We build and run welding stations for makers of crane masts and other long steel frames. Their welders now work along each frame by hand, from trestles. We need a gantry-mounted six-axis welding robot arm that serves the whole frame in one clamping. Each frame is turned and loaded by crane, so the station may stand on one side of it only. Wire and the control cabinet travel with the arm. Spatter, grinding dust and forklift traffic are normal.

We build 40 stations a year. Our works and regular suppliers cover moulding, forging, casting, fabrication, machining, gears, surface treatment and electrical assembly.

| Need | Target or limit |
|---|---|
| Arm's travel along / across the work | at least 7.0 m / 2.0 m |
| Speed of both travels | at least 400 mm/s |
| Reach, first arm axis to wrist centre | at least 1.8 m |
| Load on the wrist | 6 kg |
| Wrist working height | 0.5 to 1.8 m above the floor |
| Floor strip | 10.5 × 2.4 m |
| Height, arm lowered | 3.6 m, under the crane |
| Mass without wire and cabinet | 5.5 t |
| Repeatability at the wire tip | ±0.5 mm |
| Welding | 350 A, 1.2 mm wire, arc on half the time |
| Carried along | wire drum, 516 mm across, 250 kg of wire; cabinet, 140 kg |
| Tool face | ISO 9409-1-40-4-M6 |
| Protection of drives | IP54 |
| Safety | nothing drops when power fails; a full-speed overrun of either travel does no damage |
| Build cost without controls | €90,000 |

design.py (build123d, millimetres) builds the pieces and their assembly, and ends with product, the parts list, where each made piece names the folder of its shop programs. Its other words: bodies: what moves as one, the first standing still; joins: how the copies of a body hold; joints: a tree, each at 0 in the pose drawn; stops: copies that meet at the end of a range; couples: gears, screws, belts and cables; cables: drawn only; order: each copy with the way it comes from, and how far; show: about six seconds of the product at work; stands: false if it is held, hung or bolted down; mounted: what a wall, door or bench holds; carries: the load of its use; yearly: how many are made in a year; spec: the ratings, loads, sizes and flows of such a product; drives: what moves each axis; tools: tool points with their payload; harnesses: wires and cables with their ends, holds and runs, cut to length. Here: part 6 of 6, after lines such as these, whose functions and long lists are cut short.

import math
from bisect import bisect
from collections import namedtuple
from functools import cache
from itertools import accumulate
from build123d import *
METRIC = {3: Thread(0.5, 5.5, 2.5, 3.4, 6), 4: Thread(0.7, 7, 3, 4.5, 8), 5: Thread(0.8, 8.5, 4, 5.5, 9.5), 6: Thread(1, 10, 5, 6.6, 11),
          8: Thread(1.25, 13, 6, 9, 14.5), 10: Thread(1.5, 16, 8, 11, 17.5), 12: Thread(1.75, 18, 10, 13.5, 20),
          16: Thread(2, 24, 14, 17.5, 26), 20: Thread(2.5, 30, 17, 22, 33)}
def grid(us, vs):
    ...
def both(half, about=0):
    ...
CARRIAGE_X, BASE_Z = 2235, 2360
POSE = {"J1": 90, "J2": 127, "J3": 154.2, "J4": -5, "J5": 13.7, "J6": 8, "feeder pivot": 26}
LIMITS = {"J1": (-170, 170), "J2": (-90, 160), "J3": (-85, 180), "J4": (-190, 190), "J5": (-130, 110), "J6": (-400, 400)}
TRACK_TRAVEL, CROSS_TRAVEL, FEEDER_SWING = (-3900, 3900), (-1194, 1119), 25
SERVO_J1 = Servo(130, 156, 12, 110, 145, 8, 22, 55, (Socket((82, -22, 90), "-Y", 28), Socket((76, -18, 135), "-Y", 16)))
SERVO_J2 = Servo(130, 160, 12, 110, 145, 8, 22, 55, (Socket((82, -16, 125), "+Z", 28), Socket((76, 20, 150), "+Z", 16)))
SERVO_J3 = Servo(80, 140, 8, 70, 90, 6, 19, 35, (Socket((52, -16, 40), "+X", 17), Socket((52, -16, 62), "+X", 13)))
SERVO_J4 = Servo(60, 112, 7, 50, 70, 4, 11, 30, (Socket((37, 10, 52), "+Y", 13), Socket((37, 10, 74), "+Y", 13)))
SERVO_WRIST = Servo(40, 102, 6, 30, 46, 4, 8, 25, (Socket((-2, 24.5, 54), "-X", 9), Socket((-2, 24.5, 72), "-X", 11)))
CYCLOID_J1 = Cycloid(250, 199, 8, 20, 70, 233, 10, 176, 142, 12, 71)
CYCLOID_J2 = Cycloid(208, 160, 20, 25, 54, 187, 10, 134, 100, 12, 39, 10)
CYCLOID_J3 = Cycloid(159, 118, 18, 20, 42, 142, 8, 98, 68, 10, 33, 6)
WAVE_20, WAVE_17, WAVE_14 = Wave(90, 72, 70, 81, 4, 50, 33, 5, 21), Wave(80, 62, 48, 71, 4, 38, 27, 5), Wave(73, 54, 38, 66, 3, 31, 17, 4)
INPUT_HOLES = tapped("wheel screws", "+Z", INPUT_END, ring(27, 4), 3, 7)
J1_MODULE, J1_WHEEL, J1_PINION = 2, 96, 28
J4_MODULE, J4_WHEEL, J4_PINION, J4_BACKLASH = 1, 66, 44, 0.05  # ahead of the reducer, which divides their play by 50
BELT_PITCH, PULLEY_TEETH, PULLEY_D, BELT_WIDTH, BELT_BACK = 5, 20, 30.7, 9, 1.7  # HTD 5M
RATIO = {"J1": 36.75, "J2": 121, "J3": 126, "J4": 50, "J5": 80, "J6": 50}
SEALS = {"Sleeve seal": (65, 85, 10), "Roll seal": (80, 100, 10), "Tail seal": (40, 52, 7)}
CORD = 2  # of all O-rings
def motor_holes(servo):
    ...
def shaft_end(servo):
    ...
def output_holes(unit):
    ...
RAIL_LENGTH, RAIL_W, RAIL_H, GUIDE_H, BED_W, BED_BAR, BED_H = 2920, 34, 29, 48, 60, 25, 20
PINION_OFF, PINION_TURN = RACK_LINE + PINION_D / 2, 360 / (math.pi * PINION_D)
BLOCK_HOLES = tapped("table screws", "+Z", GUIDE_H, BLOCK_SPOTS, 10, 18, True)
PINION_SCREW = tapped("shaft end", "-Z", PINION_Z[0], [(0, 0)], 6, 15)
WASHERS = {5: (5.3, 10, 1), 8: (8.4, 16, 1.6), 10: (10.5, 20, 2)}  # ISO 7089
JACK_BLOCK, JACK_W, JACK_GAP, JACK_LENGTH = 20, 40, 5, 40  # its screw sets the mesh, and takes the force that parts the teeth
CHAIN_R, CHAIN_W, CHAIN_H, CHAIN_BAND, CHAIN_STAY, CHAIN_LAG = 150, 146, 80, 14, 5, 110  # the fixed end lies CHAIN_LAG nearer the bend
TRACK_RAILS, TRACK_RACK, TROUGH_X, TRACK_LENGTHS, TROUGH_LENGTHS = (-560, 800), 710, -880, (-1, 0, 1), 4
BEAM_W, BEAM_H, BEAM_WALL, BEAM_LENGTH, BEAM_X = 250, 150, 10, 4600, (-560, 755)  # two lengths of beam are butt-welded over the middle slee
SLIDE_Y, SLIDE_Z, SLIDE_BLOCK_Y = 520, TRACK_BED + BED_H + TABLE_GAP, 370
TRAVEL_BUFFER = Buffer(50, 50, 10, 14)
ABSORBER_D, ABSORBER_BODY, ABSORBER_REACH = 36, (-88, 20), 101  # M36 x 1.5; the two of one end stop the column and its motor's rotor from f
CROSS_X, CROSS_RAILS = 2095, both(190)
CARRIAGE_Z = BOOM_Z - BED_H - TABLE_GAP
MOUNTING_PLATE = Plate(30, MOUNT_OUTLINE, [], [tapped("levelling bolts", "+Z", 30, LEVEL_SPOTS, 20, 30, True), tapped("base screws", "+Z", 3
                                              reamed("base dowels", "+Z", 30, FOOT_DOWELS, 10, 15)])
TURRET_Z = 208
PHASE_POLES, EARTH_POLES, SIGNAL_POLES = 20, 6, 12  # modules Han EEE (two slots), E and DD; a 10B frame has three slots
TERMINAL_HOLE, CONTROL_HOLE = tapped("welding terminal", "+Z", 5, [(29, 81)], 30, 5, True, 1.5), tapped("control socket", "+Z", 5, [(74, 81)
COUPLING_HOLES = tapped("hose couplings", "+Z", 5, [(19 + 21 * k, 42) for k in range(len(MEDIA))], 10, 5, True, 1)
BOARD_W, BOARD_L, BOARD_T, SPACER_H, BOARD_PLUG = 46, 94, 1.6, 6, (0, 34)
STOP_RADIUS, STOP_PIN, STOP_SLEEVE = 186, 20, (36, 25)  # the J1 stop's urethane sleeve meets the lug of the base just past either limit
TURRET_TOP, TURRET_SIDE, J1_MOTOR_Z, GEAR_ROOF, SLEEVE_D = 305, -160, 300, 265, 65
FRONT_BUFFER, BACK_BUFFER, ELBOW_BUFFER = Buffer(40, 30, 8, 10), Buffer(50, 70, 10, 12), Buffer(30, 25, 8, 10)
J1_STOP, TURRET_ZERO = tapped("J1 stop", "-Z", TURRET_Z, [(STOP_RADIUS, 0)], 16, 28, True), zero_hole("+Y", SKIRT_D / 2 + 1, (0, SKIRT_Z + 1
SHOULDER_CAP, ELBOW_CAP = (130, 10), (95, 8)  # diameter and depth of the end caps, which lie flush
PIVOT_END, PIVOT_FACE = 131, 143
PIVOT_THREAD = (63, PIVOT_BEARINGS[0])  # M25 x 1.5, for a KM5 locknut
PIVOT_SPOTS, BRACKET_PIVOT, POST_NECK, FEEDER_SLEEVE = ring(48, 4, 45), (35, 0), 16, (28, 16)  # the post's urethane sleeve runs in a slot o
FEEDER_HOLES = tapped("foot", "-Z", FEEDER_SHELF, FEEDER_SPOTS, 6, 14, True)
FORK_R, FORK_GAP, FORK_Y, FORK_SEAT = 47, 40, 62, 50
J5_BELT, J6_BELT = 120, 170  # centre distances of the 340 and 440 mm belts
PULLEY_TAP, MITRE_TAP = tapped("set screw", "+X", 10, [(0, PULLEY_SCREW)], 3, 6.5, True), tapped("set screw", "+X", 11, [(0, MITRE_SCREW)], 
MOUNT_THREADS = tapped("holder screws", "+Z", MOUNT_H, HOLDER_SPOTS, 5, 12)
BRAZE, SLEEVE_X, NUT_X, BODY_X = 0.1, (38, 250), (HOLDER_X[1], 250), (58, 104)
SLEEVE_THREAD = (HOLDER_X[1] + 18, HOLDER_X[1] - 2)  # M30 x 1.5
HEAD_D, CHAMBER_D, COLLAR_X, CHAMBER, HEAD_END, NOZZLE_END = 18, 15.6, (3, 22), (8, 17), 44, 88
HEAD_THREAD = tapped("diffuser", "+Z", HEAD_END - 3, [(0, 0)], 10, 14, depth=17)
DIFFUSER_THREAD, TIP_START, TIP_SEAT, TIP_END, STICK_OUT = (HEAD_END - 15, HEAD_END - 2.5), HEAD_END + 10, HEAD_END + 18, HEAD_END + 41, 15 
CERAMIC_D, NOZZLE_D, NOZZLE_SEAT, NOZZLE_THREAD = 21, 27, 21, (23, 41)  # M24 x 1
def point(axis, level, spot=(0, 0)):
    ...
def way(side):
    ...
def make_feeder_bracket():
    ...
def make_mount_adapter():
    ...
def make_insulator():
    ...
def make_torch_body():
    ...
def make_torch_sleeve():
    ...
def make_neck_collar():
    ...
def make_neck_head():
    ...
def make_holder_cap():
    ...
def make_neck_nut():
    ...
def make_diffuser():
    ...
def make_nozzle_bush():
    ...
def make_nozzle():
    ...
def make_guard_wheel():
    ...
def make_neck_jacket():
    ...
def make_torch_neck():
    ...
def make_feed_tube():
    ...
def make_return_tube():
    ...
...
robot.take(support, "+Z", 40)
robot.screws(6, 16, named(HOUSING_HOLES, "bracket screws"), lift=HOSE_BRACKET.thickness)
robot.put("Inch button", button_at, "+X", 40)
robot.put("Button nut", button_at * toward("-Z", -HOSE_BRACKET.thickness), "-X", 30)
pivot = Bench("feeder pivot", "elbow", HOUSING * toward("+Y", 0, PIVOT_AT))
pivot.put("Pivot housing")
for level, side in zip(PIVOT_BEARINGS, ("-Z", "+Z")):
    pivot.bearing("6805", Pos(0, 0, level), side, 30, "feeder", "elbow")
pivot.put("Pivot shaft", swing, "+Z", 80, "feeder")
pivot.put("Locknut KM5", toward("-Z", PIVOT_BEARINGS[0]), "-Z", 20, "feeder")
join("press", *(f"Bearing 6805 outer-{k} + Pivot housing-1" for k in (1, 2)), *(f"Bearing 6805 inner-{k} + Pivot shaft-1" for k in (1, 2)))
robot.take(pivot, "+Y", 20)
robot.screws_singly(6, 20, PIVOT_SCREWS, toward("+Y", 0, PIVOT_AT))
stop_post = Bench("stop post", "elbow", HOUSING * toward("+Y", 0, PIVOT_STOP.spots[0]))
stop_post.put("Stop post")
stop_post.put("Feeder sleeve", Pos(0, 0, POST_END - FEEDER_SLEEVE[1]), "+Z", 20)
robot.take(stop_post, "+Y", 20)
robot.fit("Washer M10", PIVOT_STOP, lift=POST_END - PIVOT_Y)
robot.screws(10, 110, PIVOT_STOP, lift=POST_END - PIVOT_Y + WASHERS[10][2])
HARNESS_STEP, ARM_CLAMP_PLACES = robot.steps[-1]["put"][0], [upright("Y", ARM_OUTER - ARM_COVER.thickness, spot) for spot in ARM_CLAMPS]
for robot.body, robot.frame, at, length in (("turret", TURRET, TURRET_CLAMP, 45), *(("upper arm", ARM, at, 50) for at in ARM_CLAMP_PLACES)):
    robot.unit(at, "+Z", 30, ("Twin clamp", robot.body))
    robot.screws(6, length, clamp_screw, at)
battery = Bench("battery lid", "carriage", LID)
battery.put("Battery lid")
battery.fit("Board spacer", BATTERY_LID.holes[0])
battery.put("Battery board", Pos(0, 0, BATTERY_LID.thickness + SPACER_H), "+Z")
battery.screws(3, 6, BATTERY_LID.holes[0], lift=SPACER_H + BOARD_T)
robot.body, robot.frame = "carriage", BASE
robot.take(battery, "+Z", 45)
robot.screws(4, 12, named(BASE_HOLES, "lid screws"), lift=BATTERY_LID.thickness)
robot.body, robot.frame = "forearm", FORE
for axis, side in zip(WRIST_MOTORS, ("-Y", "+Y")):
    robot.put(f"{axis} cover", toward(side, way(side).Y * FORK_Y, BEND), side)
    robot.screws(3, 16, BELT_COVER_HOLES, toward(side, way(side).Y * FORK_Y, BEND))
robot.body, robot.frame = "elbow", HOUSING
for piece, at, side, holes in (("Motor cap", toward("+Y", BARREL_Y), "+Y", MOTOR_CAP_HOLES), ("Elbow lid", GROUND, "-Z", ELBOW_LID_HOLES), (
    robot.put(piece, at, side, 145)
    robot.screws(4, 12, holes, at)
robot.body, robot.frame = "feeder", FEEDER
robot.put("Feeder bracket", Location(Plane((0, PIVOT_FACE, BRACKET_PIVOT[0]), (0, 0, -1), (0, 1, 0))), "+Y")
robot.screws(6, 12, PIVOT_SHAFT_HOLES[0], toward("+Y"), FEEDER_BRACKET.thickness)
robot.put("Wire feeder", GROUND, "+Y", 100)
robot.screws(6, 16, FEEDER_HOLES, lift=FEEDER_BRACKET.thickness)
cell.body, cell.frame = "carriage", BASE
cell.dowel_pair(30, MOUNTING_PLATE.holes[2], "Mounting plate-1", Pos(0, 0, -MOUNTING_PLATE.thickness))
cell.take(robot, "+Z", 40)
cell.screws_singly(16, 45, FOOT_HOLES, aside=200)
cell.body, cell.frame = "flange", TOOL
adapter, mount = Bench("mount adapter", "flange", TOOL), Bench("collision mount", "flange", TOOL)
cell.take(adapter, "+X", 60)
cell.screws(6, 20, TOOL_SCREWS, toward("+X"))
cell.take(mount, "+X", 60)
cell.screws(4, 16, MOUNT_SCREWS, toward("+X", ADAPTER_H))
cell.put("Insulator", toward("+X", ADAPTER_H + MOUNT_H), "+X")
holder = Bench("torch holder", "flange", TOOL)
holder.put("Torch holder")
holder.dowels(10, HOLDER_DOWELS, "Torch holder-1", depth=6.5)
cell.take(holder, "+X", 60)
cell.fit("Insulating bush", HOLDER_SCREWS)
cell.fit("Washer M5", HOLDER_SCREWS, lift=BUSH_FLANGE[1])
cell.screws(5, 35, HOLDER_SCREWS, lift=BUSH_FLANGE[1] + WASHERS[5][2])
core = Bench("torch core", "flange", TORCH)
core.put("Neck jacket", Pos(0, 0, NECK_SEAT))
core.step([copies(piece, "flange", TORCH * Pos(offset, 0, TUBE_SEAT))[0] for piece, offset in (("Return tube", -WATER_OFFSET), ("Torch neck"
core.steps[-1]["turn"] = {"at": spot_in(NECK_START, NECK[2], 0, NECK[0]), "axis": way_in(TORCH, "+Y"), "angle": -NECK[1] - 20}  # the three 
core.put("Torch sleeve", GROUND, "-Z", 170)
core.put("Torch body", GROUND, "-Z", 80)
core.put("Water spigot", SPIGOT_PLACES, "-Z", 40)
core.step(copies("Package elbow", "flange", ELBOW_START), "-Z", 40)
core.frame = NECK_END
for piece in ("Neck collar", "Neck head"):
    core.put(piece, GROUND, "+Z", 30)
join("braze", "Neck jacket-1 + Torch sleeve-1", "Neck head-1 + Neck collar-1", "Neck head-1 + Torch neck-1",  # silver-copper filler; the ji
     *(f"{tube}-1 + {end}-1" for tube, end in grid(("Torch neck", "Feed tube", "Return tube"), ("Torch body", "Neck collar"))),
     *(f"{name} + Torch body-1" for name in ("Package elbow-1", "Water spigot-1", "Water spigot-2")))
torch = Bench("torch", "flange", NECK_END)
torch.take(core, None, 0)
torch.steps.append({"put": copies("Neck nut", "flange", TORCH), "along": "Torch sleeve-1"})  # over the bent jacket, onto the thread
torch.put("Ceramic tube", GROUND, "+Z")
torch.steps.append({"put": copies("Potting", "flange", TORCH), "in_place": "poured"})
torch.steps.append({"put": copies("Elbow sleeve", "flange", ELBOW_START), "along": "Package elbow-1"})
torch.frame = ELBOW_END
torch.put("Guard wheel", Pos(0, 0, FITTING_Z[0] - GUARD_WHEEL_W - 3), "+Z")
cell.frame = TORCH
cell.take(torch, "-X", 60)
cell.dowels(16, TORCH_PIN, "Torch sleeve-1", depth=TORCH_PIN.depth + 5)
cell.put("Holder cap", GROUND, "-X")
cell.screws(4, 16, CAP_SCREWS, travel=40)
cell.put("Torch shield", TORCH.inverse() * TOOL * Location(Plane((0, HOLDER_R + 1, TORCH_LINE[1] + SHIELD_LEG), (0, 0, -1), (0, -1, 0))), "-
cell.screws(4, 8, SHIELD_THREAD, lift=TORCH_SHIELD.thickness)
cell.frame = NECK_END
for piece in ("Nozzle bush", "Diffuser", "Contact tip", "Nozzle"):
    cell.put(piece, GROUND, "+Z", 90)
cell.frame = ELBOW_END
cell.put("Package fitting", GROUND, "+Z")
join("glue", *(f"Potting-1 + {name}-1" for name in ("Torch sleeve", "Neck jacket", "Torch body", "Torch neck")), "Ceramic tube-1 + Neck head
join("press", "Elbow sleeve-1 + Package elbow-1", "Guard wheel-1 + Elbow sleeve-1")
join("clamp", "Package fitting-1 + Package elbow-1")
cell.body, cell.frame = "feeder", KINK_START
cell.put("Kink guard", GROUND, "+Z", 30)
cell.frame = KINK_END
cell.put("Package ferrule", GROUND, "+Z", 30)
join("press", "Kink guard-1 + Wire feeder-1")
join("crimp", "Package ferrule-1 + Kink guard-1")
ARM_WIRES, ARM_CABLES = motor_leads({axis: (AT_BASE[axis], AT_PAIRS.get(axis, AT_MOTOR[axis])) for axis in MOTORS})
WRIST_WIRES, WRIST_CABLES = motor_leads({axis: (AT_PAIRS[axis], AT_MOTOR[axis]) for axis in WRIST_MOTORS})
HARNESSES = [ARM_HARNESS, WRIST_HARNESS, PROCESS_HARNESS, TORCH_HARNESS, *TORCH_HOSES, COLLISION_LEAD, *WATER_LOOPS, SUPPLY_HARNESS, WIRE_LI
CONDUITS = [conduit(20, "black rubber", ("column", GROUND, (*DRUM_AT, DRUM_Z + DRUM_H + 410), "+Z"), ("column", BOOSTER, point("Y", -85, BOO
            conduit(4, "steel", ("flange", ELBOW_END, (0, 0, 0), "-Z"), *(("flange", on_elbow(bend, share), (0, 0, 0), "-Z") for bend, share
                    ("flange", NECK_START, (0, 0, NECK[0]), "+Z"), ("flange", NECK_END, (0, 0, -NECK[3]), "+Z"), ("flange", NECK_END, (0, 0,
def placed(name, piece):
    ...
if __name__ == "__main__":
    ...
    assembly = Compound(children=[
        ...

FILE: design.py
        *placed("Rear cover", make_rear_cover()),  # Rear cover
        *placed("Feeder bracket", make_feeder_bracket()),  # Feeder bracket
        *placed("Screw M6x12", make_screw(6, 12)),  # Screw M6x12
        *placed("Wire feeder", make_wire_feeder()),  # Wire feeder
        *placed("Dowel 10x30", make_pin(10, 30)),  # Dowel 10x30
        *placed("Screw M16x45", make_screw(16, 45)),  # Screw M16x45
        *placed("Mount adapter", make_mount_adapter()),  # Mount adapter
        *placed("Collision mount", make_collision_mount()),  # Collision mount
        *placed("Insulator", make_insulator()),  # Insulator
        *placed("Torch holder", make_torch_holder()),  # Torch holder
        *placed("Dowel 4x12", make_pin(4, 12)),  # Dowel 4x12
        *placed("Dowel 4x10", make_pin(4, 10)),  # Dowel 4x10
        *placed("Dowel 4x16", make_pin(4, 16)),  # Dowel 4x16
        *placed("Diamond pin 10x30", make_diamond_pin(10, 30, 15)),  # Diamond pin 10x30
        *placed("Diamond pin 6x16", make_diamond_pin(6, 16, 9)),  # Diamond pin 6x16
        *placed("Diamond pin 4x12", make_diamond_pin(4, 12, 7)),  # Diamond pin 4x12
        *placed("Insulating bush", make_insulating_bush()),  # Insulating bush
        *placed("Washer M5", make_washer(*WASHERS[5])),  # Washer M5
        *placed("Holder cap", make_holder_cap()),  # Holder cap
        *placed("Neck jacket", make_neck_jacket()),  # Neck jacket
        *placed("Feed tube", make_feed_tube()),  # Feed tube
        *placed("Return tube", make_return_tube()),  # Return tube
        *placed("Water spigot", make_water_spigot()),  # Water spigot
        *placed("Neck head", make_neck_head()),  # Neck head
        *placed("Ceramic tube", make_washer(HEAD_D + 0.1, CERAMIC_D, HEAD_END - 0.5)),  # Ceramic tube
        *placed("Potting", make_potting()),  # Potting
        *placed("Elbow sleeve", make_elbow_sleeve()),  # Elbow sleeve
        *placed("Package fitting", make_package_fitting()),  # Package fitting
        *placed("Kink guard", make_kink_guard()),  # Kink guard
        *placed("Package ferrule", make_package_ferrule()),  # Package ferrule
        *placed("Screw M5x35", make_screw(5, 35)),  # Screw M5x35
        *placed("Torch body", make_torch_body()),  # Torch body
        *placed("Package elbow", make_package_elbow()),  # Package elbow
        *placed("Torch sleeve", make_torch_sleeve()),  # Torch sleeve
        *placed("Torch shield", make_torch_shield()),  # Torch shield
        *placed("Guard wheel", make_guard_wheel()),  # Guard wheel
        *placed("Torch neck", make_torch_neck()),  # Torch neck
        *placed("Neck nut", make_neck_nut()),  # Neck nut
        *placed("Neck collar", make_neck_collar()),  # Neck collar
        *placed("Nozzle bush", make_nozzle_bush()),  # Nozzle bush
        *placed("Diffuser", make_diffuser()),  # Diffuser
        *placed("Contact tip", make_contact_tip()),  # Contact tip
        *placed("Nozzle", make_nozzle()),  # Nozzle
    ])

GREY, DARK, ORANGE, RED, BLACK = "#8d9096 paint", "#55565c paint", "#f0561e paint", "#8c1622 anodised aluminium", "#1c1c20 paint"
S235, ALUMINIUM = "mild steel S235", "aluminium 6061-T6"


def made(material, finish, names, **more):
    return {name: {"folder": name.lower().replace(" ", "_"), "material": material, "finish": finish, **more} for name in names.split(", ")}


def thread(male, d, pitch, start, end):
    return {"male": male, "d": d, "pitch": pitch, "from": [0, 0, start], "to": [0, 0, end]}


def threads_of(*holes):
    return [{"male": False, "d": h.tap, "pitch": h.pitch, "from": list(point(h.side, h.level, spot)), "to": list(point(h.side, h.level, spot) - way(h.side) * h.tap_depth)}
            for h in holes for spot in h.spots]


def bought(name, finish, grams, *holes, **more):
    return {"bought": name, "finish": finish, "grams": grams, **({"threads": threads_of(*holes)} if holes else {}), **more}


def servo_pieces(axis, servo, rating, finish, grams):
    name = f"AC servo motor 200 V {rating} with 24 V spring brake and absolute encoder"
    return {f"{axis} motor": bought(name, finish, 0.75 * grams, *[motor_holes(servo)] * (servo is SERVO_WRIST)),
            f"{axis} rotor": bought(name, "steel", 0.25 * grams, *[shaft_end(servo)] * (servo.shaft > 12))}


def gearmotor_pieces(piece, rating, grams):
    name = f"servo gearmotor 200 V {rating}, planetary 20:1, with slotted flange, brake and absolute encoder"
    return {piece: bought(name, BLACK, grams), f"{piece} shaft": bought(name, "steel", 1200, PINION_SCREW)}


def reducer_pieces(axis, unit, name, parts, grams):
    return {f"{axis} {part}": bought(f"{name}, {RATIO[axis]}:1", DARK if (axis, k) == ("J2", 0) else "steel", weight, *[output_holes(unit)] * (k == 1), *[INPUT_HOLES] * (k == 2 and unit is WAVE_20))
            for k, (part, weight) in enumerate(zip(parts, grams))}


WAVE_PARTS = ("reducer case", "flexspline", "wave generator")
PIECES = {
    **made(S235, GREY, "Sleeper, Track beam, Rail bed, Rack bed, Track stop, End stop, Slide, Slide gusset, Jack block, Tow arm, Column side, Column end, Bulkhead, Column cap, Cap gusset, Shelf, Shelf gusset, Shelf kerb, Booster arm, Boom foot, Boom flange, "
           "Boom sole, Boom web, Boom cheek, Boom back, Boom rib, Rear rib, Boom nose, Boom tail, Boom gusset, Tray, Tray bracket, Carriage, Hanger top, Hanger side, Hanger web, "
           "Hanger back, Hanger foot, Post strut, Hose post, Post jib, Chain riser, Cable bracket"),
    **made(S235, GREY, "Mounting plate", threads=threads_of(MOUNTING_PLATE.holes[0])),
    **made("ductile iron", DARK, "Base, Turret"), **made(S235, DARK, "Connector plate, Battery lid"), **made(ALUMINIUM, DARK, "Shoulder ring"),
    **made("aluminium A356", ORANGE, "Upper arm, Elbow housing, Forearm, Wrist body, J5 cover, J6 cover, Motor cap, Rear cover, Elbow lid"), **made("aluminium 5052-H32", ORANGE, "Arm cover"),
    **made(ALUMINIUM, ORANGE, "Elbow ring, Elbow stop, Gear plate, Roll hub, Wrist nose, Pivot housing"),
    **made("PA12", "black plastic", "Elbow bumper"), **made(S235, ORANGE, "Hose bracket"), **made(S235, BLACK, "Hose guide, Guide bar"), **made(S235, "zinc steel", "Motor plate, Feeder bracket"),
    **made("acetal (POM)", "#c4c8cc plastic", "Guard wheel"), **made(ALUMINIUM, "aluminium", "Mount adapter"),
    **made("alloy steel 42CrMo4", "blackened steel", "Swivel pinion, Roll wheel, Roll pinion"), **made("steel C45", "blackened steel", "Trunnion, Cross shaft, Cable sleeve, Roll shaft, Stop post"), **made(S235, "blackened steel", "End washer"),
    **made("stainless steel 303", "stainless steel", "Tool flange, Roll tube"), **made("stainless steel 304", "stainless steel", "Torch shield"),
    **made("wear steel 450 HB", "blackened steel", "Shoulder washer, Elbow washer"),
    **made("steel C45", "blackened steel", "Pivot shaft", threads=[thread(True, 25, 1.5, *PIVOT_THREAD)]),
    **made("phenolic laminate", "#6a2f22 plastic", "Insulator"), **made(ALUMINIUM, RED, "Torch holder, Holder cap"),
    **made("brass C360", "chrome", "Nozzle bush", threads=[thread(True, 24, 1, *NOZZLE_THREAD)]),
    **made(ALUMINIUM, RED, "Neck nut", threads=[thread(False, 30, 1.5, NUT_X[0], SLEEVE_THREAD[0] + 1)]),
    **made("stainless steel 304", "stainless steel", "Torch sleeve", threads=[thread(True, 30, 1.5, *SLEEVE_THREAD)]), **made("stainless steel 304", "stainless steel", "Neck jacket"),
    **made("copper", "copper", "Torch body, Package elbow, Water spigot, Torch neck, Feed tube, Return tube, Neck collar"), **made("copper", "copper", "Neck head", threads=threads_of(HEAD_THREAD)),
    **made("brass C360", "brass", "Diffuser", threads=[thread(True, HEAD_THREAD.tap, HEAD_THREAD.pitch, *DIFFUSER_THREAD)]),
    **made("copper", "chrome", "Nozzle", threads=[thread(False, 24, 1, *NOZZLE_THREAD)]), **made("FR4", "green plastic", "Battery board"),
    **servo_pieces("J1", SERVO_J1, "1.6 kW at 2000 rpm, wound for 4500 rpm,", DARK, 8500), **servo_pieces("J2", SERVO_J2, "2 kW at 2000 rpm, wound for 4500 rpm,", DARK, 9500),
    **servo_pieces("J3", SERVO_J3, "1.2 kW at 3000 rpm, top speed 5000 rpm,", BLACK, 3700),
    **servo_pieces("J4", SERVO_J4, "200 W at 3000 rpm, top speed 6000 rpm,", BLACK, 1300), **servo_pieces("Wrist", SERVO_WRIST, "100 W at 3000 rpm, top speed 6000 rpm,", BLACK, 660),
    **reducer_pieces("J1", CYCLOID_J1, "hollow cycloidal reducer size 100C with main bearings and oil seal", ("reducer case", "reducer carrier", "centre gear"), (7500, 12000, 3500)),
    **reducer_pieces("J2", CYCLOID_J2, "cycloidal reducer size 100N with main bearings and oil seal", ("reducer case", "reducer carrier", "input gear"), (5400, 7600, 350)),
    **reducer_pieces("J3", CYCLOID_J3, "cycloidal reducer size 42N with main bearings and oil seal", ("reducer case", "reducer carrier", "input gear"), (2700, 3600, 170)),
    **reducer_pieces("J4", WAVE_20, "sealed hollow strain wave reducer size 20 with crossed roller bearing and input bearings", WAVE_PARTS, (800, 240, 220)),
    **reducer_pieces("J5", WAVE_17, "sealed strain wave reducer size 17 with crossed roller bearing and input shaft", WAVE_PARTS, (480, 190, 120)),
    **reducer_pieces("J6", WAVE_14, "sealed strain wave reducer size 14 with crossed roller bearing and input shaft", WAVE_PARTS, (380, 120, 90)),
    **gearmotor_pieces("Gearmotor", "1 kW 3000 rpm", 8400),
    **gearmotor_pieces("Track gearmotor", "1.5 kW 3000 rpm with high-inertia rotor of 20 kg cm2", 16500),
    **{name: bought(f"energy chain 118 x 68 inside, radius {CHAIN_R}, with end brackets{more}", finish, grams, material="PA6-GF30") for name, more, finish, grams in (
        ("Track chain", "", "black plastic", 14000), ("Boom chain", " and spatter sleeve", "#4f4e54 plastic", 8000), ("Chain anchor", "", "black plastic", 100))},
    **{name: bought("edge trim for 10 mm plate", "black rubber", 60, material="rubber EPDM") for name in ("Window trim", "Boom trim")},

    **{name: {"bought": "ISO7089 " + name[7:]} for name in PLACES if name.startswith("Washer")},
    "Rack": bought("rack and pinion set, module 3, 20 teeth", "blackened steel", 18000), "Rack pinion": bought("rack and pinion set, module 3, 20 teeth", "blackened steel", 600),
    "Rail": bought("profile rail guide size 35", "steel", 18400), "Guide block": bought("profile rail guide size 35", "steel", 1560, BLOCK_HOLES),
    "Pulley": bought("timing pulley HTD 20-5M-09, bore 8", "aluminium", 25, PULLEY_TAP), "Mitre gear": bought("hardened mitre gear, module 1.5, 20 teeth, bore 8", "blackened steel", 55, MITRE_TAP),
    **{f"{axis} belt": bought(f"timing belt HTD {2 * centres + BELT_PITCH * PULLEY_TEETH}-5M-09", "black rubber", 15, material="rubber CR") for axis, centres in (("J5", J5_BELT), ("J6", J6_BELT))},
    **{f"Bearing {name} {part}": {"bought": f"BEARING {name}"} for name, part in grid(("608", "6805"), ("inner", "outer"))},
    **{f"Bearing {name} {part}": bought(f"sealed ball bearing {name}-2RS", "steel", grams / 2) for (name, grams), part in grid((("6816", 150), ("6012", 410), ("6807", 30)), ("inner", "outer"))},
    **{name: bought("radial shaft seal DIN 3760 %dx%dx%d" % sizes, "black rubber", 30, material="rubber NBR") for name, sizes in SEALS.items()},
    **{name: {"bought": f"ORING {name[7:]}x{CORD}", "material": "rubber NBR"} for name in PLACES if name.startswith("O-ring")},
    **{name: {"bought": standard} for name, standard in SCREWS.items()},
    **{name: {"bought": "ISO4026 " + name[10:]} for name in PLACES if name.startswith("Set screw")}, **{name: {"bought": "ISO2338 " + name[6:]} for name in PLACES if name.startswith("Dowel")},
    "Earth lock washer": bought("serrated lock washer DIN 6798 A 8.4", "zinc steel", 1),
    **{name: bought("rubber-coated end cap VK %dx%d, painted over" % size, ORANGE, grams, material="rubber NBR") for name, size, grams in (("Shoulder cap", SHOULDER_CAP, 110), ("Elbow cap", ELBOW_CAP, 55))},
    **{name: bought(f"diamond locating pin {name[12:]}, hardened and ground, shank m6", "steel", grams) for name, grams in (("Diamond pin 10x30", 16), ("Diamond pin 6x16", 3), ("Diamond pin 4x12", 1))},
    "Levelling bolt": {"bought": "ISO4017 M20x100"}, "Jack screw": {"bought": f"ISO4017 M8x{JACK_LENGTH}"}, **{name: {"bought": "ISO4032 " + name[4:]} for name in PLACES if name.startswith("Nut")},
    "Locknut KM5": bought("locknut KM5", "steel", 25, threads=[thread(False, 25, 1.5, 0, 7)]),
    "Grease plug": bought("taper plug DIN 906 M10x1", "zinc steel", 4, threads=[thread(True, 10, 1, 0, -8)]),
    **{name: bought(f"urethane stop buffer {size.d}x{size.height} with M{size.thread} stud", "black rubber", grams, threads=[thread(True, size.thread, METRIC[size.thread].pitch, 0, -size.stud)])
       for name, size, grams in (("Buffer", ELBOW_BUFFER, 35), ("Front buffer", FRONT_BUFFER, 80), ("Back buffer", BACK_BUFFER, 200), ("Travel buffer", TRAVEL_BUFFER, 130))},
    **{name: bought(f"urethane spring {d}x{bore}x{length}, 90 Shore A", "black rubber", grams, material="TPU") for name, bore, (d, length), grams in (("Stop sleeve", STOP_PIN, STOP_SLEEVE, 21), ("Feeder sleeve", POST_NECK, FEEDER_SLEEVE, 8))},
    "Stop screw": bought("shoulder screw ISO 7379 20x25, M16", "blackened steel", 165, threads=[thread(True, J1_STOP.tap, J1_STOP.pitch, 0, -22)]),  # replaced after a crash
    "Shock absorber": bought("industrial shock absorber M36x1.5, 50 stroke, 385 J", "blackened steel", 740, threads=[thread(True, ABSORBER_D, 1.5, *ABSORBER_BODY)]),
    "Absorber nut": bought("locknut M36x1.5", "blackened steel", 40, threads=[thread(False, ABSORBER_D, 1.5, 0, 6.5)]),
    "Drain plug": bought("barbed blanking plug for a 6.6 hole", "black rubber", 0.3, material="rubber NBR"),
    "Tie post": bought("hexagon spacer M6x70 with stud", "zinc steel", 45, threads=[thread(True, 6, 1, 0, -8)]),
    "Board spacer": bought("hexagon spacer M3x6, male and female", "brass", 1, threads=[thread(True, 3, 0.5, 0, -4), thread(False, 3, 0.5, SPACER_H, 1)]),
    "Gland": bought("conduit gland M32x1.5", "black plastic", 25, threads=[thread(True, 32, 1.5, 0, -10)]),
    "Twin clamp": bought("twin hose clamp DIN 3015-3 with cover plate and one insert", "zinc steel", 70),
    **{f"Pipe clamp {bore}": bought(f"pipe clamp DIN 3015-1, {bore} mm, on its weld plate", "zinc steel", grams) for bore, grams in ((12, 50), (16, 60), (20, 70), (38, 140), (42, 150))},
    "Panel socket": bought(f"heavy-duty bulkhead socket size 10B with modular insert: one Han EEE double module of {PHASE_POLES} poles and one Han E module of {EARTH_POLES}, all 16 A 500 V", "#9a9da0 paint", 190),
    "Signal socket": bought(f"heavy-duty bulkhead socket size 10B with modular insert: three Han DD modules of {SIGNAL_POLES} poles, 10 A 250 V", "#9a9da0 paint", 190),
    **{name: bought(kind, finish, grams, threads=[thread(True, holes.tap, holes.pitch, 0, -length)]) for name, kind, finish, grams, holes, length in (
        ("Welding terminal", "insulated welding panel plug DIX 70/95, 400 A, with its cable socket", "black rubber", 320, TERMINAL_HOLE, 10),
        ("Control socket", "M23 panel socket, 12 poles, 8 A", "nickel", 60, CONTROL_HOLE, 10), ("Hose coupling", "bulkhead quick coupling, bore 5", "brass", 25, COUPLING_HOLES, 7))},
    "Inch button": bought("push button 16 mm 24 V, wire inch", "#f2dc1e plastic", 15, threads=[thread(True, 16, 1, 0, -14)]),
    "Button nut": bought("panel nut M16x1", "black plastic", 2, threads=[thread(False, 16, 1, 0, 4)]),
    "Junction box": bought("junction box 180x170x105 IP66 with terminals", "#c9c4b4 plastic", 900),
    "Wire feeder": bought("four-roll wire feeder 42 V 100 W with encoder, gas valve and insulating foot", "#77746c paint", 4800, FEEDER_HOLES),
    "Wire booster": bought("pneumatic wire booster", BLACK, 3200), "Wire drum": bought("bulk wire drum 510, drawn without its wire", "#b89462 paint", 9000, material="card"),
    "Drum hood": bought("drum hood 520 with conduit coupling", "#6c6668 plastic", 1900),
    "Collision mount": bought("torch collision mount with 24 V break contact", "steel", 650, MOUNT_THREADS),
    "Contact tip": bought("contact tip M6 for 1.2 mm wire", "copper", 9, threads=[thread(True, 6, 1, TIP_SEAT, TIP_START)]),
    "Ceramic tube": bought("alumina tube 21 x 18", "#f1ede2 plastic", 15, material="ceramic"), "Potting": bought("filled epoxy potting resin for 200 C", "black plastic", 110, material="epoxy"),
    "Elbow sleeve": bought("silicone sleeve 16 x 3", "#57524c plastic", 75, material="silicone"), "Insulating bush": bought("flanged insulating bush M5, glass-epoxy", "#b9c48a plastic", 1),
    "Package fitting": bought("clamp fitting of the torch package, in its insulating boot", "black rubber", 140),
    "Kink guard": bought("moulded kink guard of the torch package, 65 degrees", "black rubber", 90, material="rubber EPDM"), "Package ferrule": bought("crimp ferrule of the torch package", "aluminium", 60),
}


def hinge(name, on, moves, frame, side, **more):
    limits = {"range": [limit - POSE[name] for limit in LIMITS[name]]} if name in LIMITS else {}
    return {"name": name, "type": "hinge", "on": on, "moves": moves, "at": spot_in(frame, 0, 0, 0), "axis": way_in(frame, side), **limits, **more}


def spinner(name, on, frame, side="+Z"):
    return hinge(name, on, name, frame, side)


def reducer(follows, drive, ratio, *between):
    return {"follows": follows, "drive": drive, "ratio": ratio, "between": between, "unit": True}


def servo_drive(joint, motor, copy, rated, peak, speed, **more):
    return {"joint": joint, "by": [f"{motor} motor-{copy}", f"{motor} rotor-{copy}"], "rated": rated, "peak": peak, "speed": speed, "brake": True, **more}


product = {
    "name": "Gantry-mounted six-axis arc welding robot",
    "yearly": 40,  # stations of this kind, each built to order
    "pieces": PIECES,
    "bodies": BODIES,
    "joins": JOINS,

    "joints": [
        {"name": "track", "type": "slide", "on": "track", "moves": "column", "at": [TRACK_RAILS[1], 0, SLIDE_Z - GUIDE_H / 2], "axis": [0, 1, 0], "range": TRACK_TRAVEL},
        {"name": "cross", "type": "slide", "on": "column", "moves": "carriage", "at": [CARRIAGE_X, CROSS_RAILS[0], CARRIAGE_Z + GUIDE_H / 2], "axis": [1, 0, 0], "range": CROSS_TRAVEL},
        hinge("J1", "carriage", "turret", TURRET * Pos(0, 0, TURRET_Z - 30), "+Z"), hinge("J2", "turret", "upper arm", ARM, "+Y"), hinge("J3", "upper arm", "elbow", HOUSING, "-Y"),
        hinge("J4", "elbow", "forearm", FORE, "+X"), hinge("J5", "forearm", "wrist", HAND, "-Y"), hinge("J6", "wrist", "flange", TOOL, "+X"),
        hinge("feeder pivot", "elbow", "feeder", FEEDER * Pos(0, PIVOT_END, 0), "+Y", range=both(FEEDER_SWING), holds_by="load"),  # the torch package rocks it
        spinner("track pinion", "column", track_drive), spinner("cross pinion", "carriage", HANGER * cross_drive),
        spinner("J1 centre gear", "turret", TURRET * Pos(0, 0, GEAR_ROOF)), spinner("J1 rotor", "turret", TURRET * j1_motor_at),
        spinner("J2 rotor", "turret", TURRET * j2_motor_at), spinner("J3 rotor", "elbow", HOUSING * j3_motor_at),
        spinner("J4 input", "elbow", HOUSING * j4_at, "-Z"), spinner("J4 rotor", "elbow", HOUSING * j4_motor_at, "-Z"),
        spinner("J5 input", "forearm", FORE * j5_at), spinner("J5 rotor", "forearm", FORE * WRIST_MOTORS["J5"], "-Z"),
        spinner("J6 input", "wrist", HAND * j6_at, "-Z"), spinner("J6 cross shaft", "wrist", FORE * trunnion_at * Pos(0, 0, FORK_SEAT)), spinner("J6 rotor", "forearm", FORE * WRIST_MOTORS["J6"], "-Z")],
    "stops": [*({"joint": "track", "at": TRACK_TRAVEL[k // 2], "between": ["Slide-1", f"Shock absorber-{k + 1}"]} for k in range(4)),
              *({"joint": "cross", "at": at, "between": ["Carriage-1", f"Travel buffer-{k + 1}"]} for k, at in enumerate(CROSS_TRAVEL)),
              *({"joint": "feeder pivot", "at": at, "between": ["Feeder bracket-1", "Feeder sleeve-1"]} for at in both(FEEDER_SWING))],
    "couples": [
        reducer("track pinion", "track", -PINION_TURN, "Rack pinion-1", "Rack-2"), reducer("cross pinion", "cross", -PINION_TURN, "Rack pinion-2", "Rack-4"),
        reducer("J1 centre gear", "J1", -RATIO["J1"], "J1 centre gear-1", "J1 reducer carrier-1"),
        {"follows": "J1 rotor", "drive": "J1 centre gear", "ratio": -J1_WHEEL / J1_PINION, "between": ["Swivel pinion-1", "J1 centre gear-1"]},
        reducer("J2 rotor", "J2", RATIO["J2"], "J2 input gear-1", "J2 reducer carrier-1"), reducer("J3 rotor", "J3", RATIO["J3"], "J3 input gear-1", "J3 reducer carrier-1"),
        reducer("J4 input", "J4", -RATIO["J4"], "J4 wave generator-1", "J4 flexspline-1"),
        {"follows": "J4 rotor", "drive": "J4 input", "ratio": -J4_WHEEL / J4_PINION, "between": ["Roll pinion-1", "Roll wheel-1"]},
        reducer("J5 input", "J5", -RATIO["J5"], "J5 wave generator-1", "J5 flexspline-1"),
        {"follows": "J5 rotor", "drive": "J5 input", "between": ["Pulley-1", "Pulley-2"], "belt": "J5 belt-1"},
        reducer("J6 input", "J6", -RATIO["J6"], "J6 wave generator-1", "J6 flexspline-1"),
        {"follows": "J6 cross shaft", "drive": "J6 input", "ratio": -1, "between": ["Mitre gear-1", "Mitre gear-2"]},
        {"follows": "J6 rotor", "drive": "J6 cross shaft", "between": ["Pulley-3", "Pulley-4"], "belt": "J6 belt-1"}],
    # Rated: the motor's rated torque (track 4.8, cross 3.2, arm 7.6, 9.5, 3.8, 0.64, 0.32 and 0.32 N m) through its gearing and losses, or the reducer's rating where that is less.
    # The arm's top speeds lie above its motors' rated speeds, where the torque falls off: they are for moves between seams.
    "drives": [*({"joint": joint, "by": [f"{piece}-1", f"{piece} shaft-1"], "rated": rated, "peak": 5500, "speed": 470, "brake": True}
                 for joint, piece, rated in (("track", "Track gearmotor", 2900), ("cross", "Gearmotor", 1950))),
               servo_drive("J1", "J1", 1, 800, 2300, 195), servo_drive("J2", "J2", 1, 980, 2500, 197), servo_drive("J3", "J3", 1, 405, 1030, 205),
               servo_drive("J4", "J4", 1, 31, 66, 385), servo_drive("J5", "Wrist", 1, 20, 54, 375), servo_drive("J6", "Wrist", 2, 7, 23, 624, **{"with": "J5"})],
    "tools": [{"on": "Tool flange-1", "at": spot_in(TOOL, 0, 0, 0), "payload_kg": 6}],
    "harnesses": HARNESSES,
    "cables": CONDUITS,
    "order": cell.steps,
    "show": [{"move": {"track": 120, "J1": -8, "J2": -4, "J3": -6, "J5": -5, "J6": -10}, "seconds": 1.4, "steady": True},
             {"move": {"cross": -550, "J1": -30, "J2": -25, "J3": -50, "J4": 35, "J5": -15, "J6": -40, "feeder pivot": -8}, "seconds": 1.3},
             {"move": {"track": 1200, "cross": 630, "J1": -60, "J2": -50, "J3": -95, "J4": -45, "J5": -35, "J6": 50, "feeder pivot": 12}, "seconds": 2.6},
             {"move": {"track": 750}, "seconds": 1.3, "steady": True},
             {"move": {"track": 0, "cross": 0, "J1": 0, "J2": 0, "J3": 0, "J4": 0, "J5": 0, "J6": 0, "feeder pivot": 0}, "seconds": 1.7}],
    "carries": [{"on": ["Shelf-1"], "newtons": 2450}, {"on": ["Shelf-2"], "newtons": 1400}],  # the wire, and the cabinet
    "stands": False,
    "mounted": SLEEPERS,  # by four M24 floor anchors each
    "spec": {"grams": 215000 + 2300000 + 220 * 2 * BEAM_LENGTH,  # the arm's 215 kg, an estimate for gantry and welding gear, and 220 kg a metre of track
             "ip": 54,  # of the drives and the closed links; the cable way through J1 is open downward
             "flows": [{"of": "argon", "bar": 0.3, "in": spot_in(ELBOW_END, 0, 0, -3), "out": spot_in(NECK_END, 5, 0, TIP_END), "bore": 2},
                       {"of": "water", "bar": 3, "in": spot_in(SPIGOT_ENDS[0], 0, 0, -2), "out": spot_in(SPIGOT_ENDS[1], 0, 0, -2), "bore": 2}]},  # 1.2 l/min takes 600 W away at 7 K
}
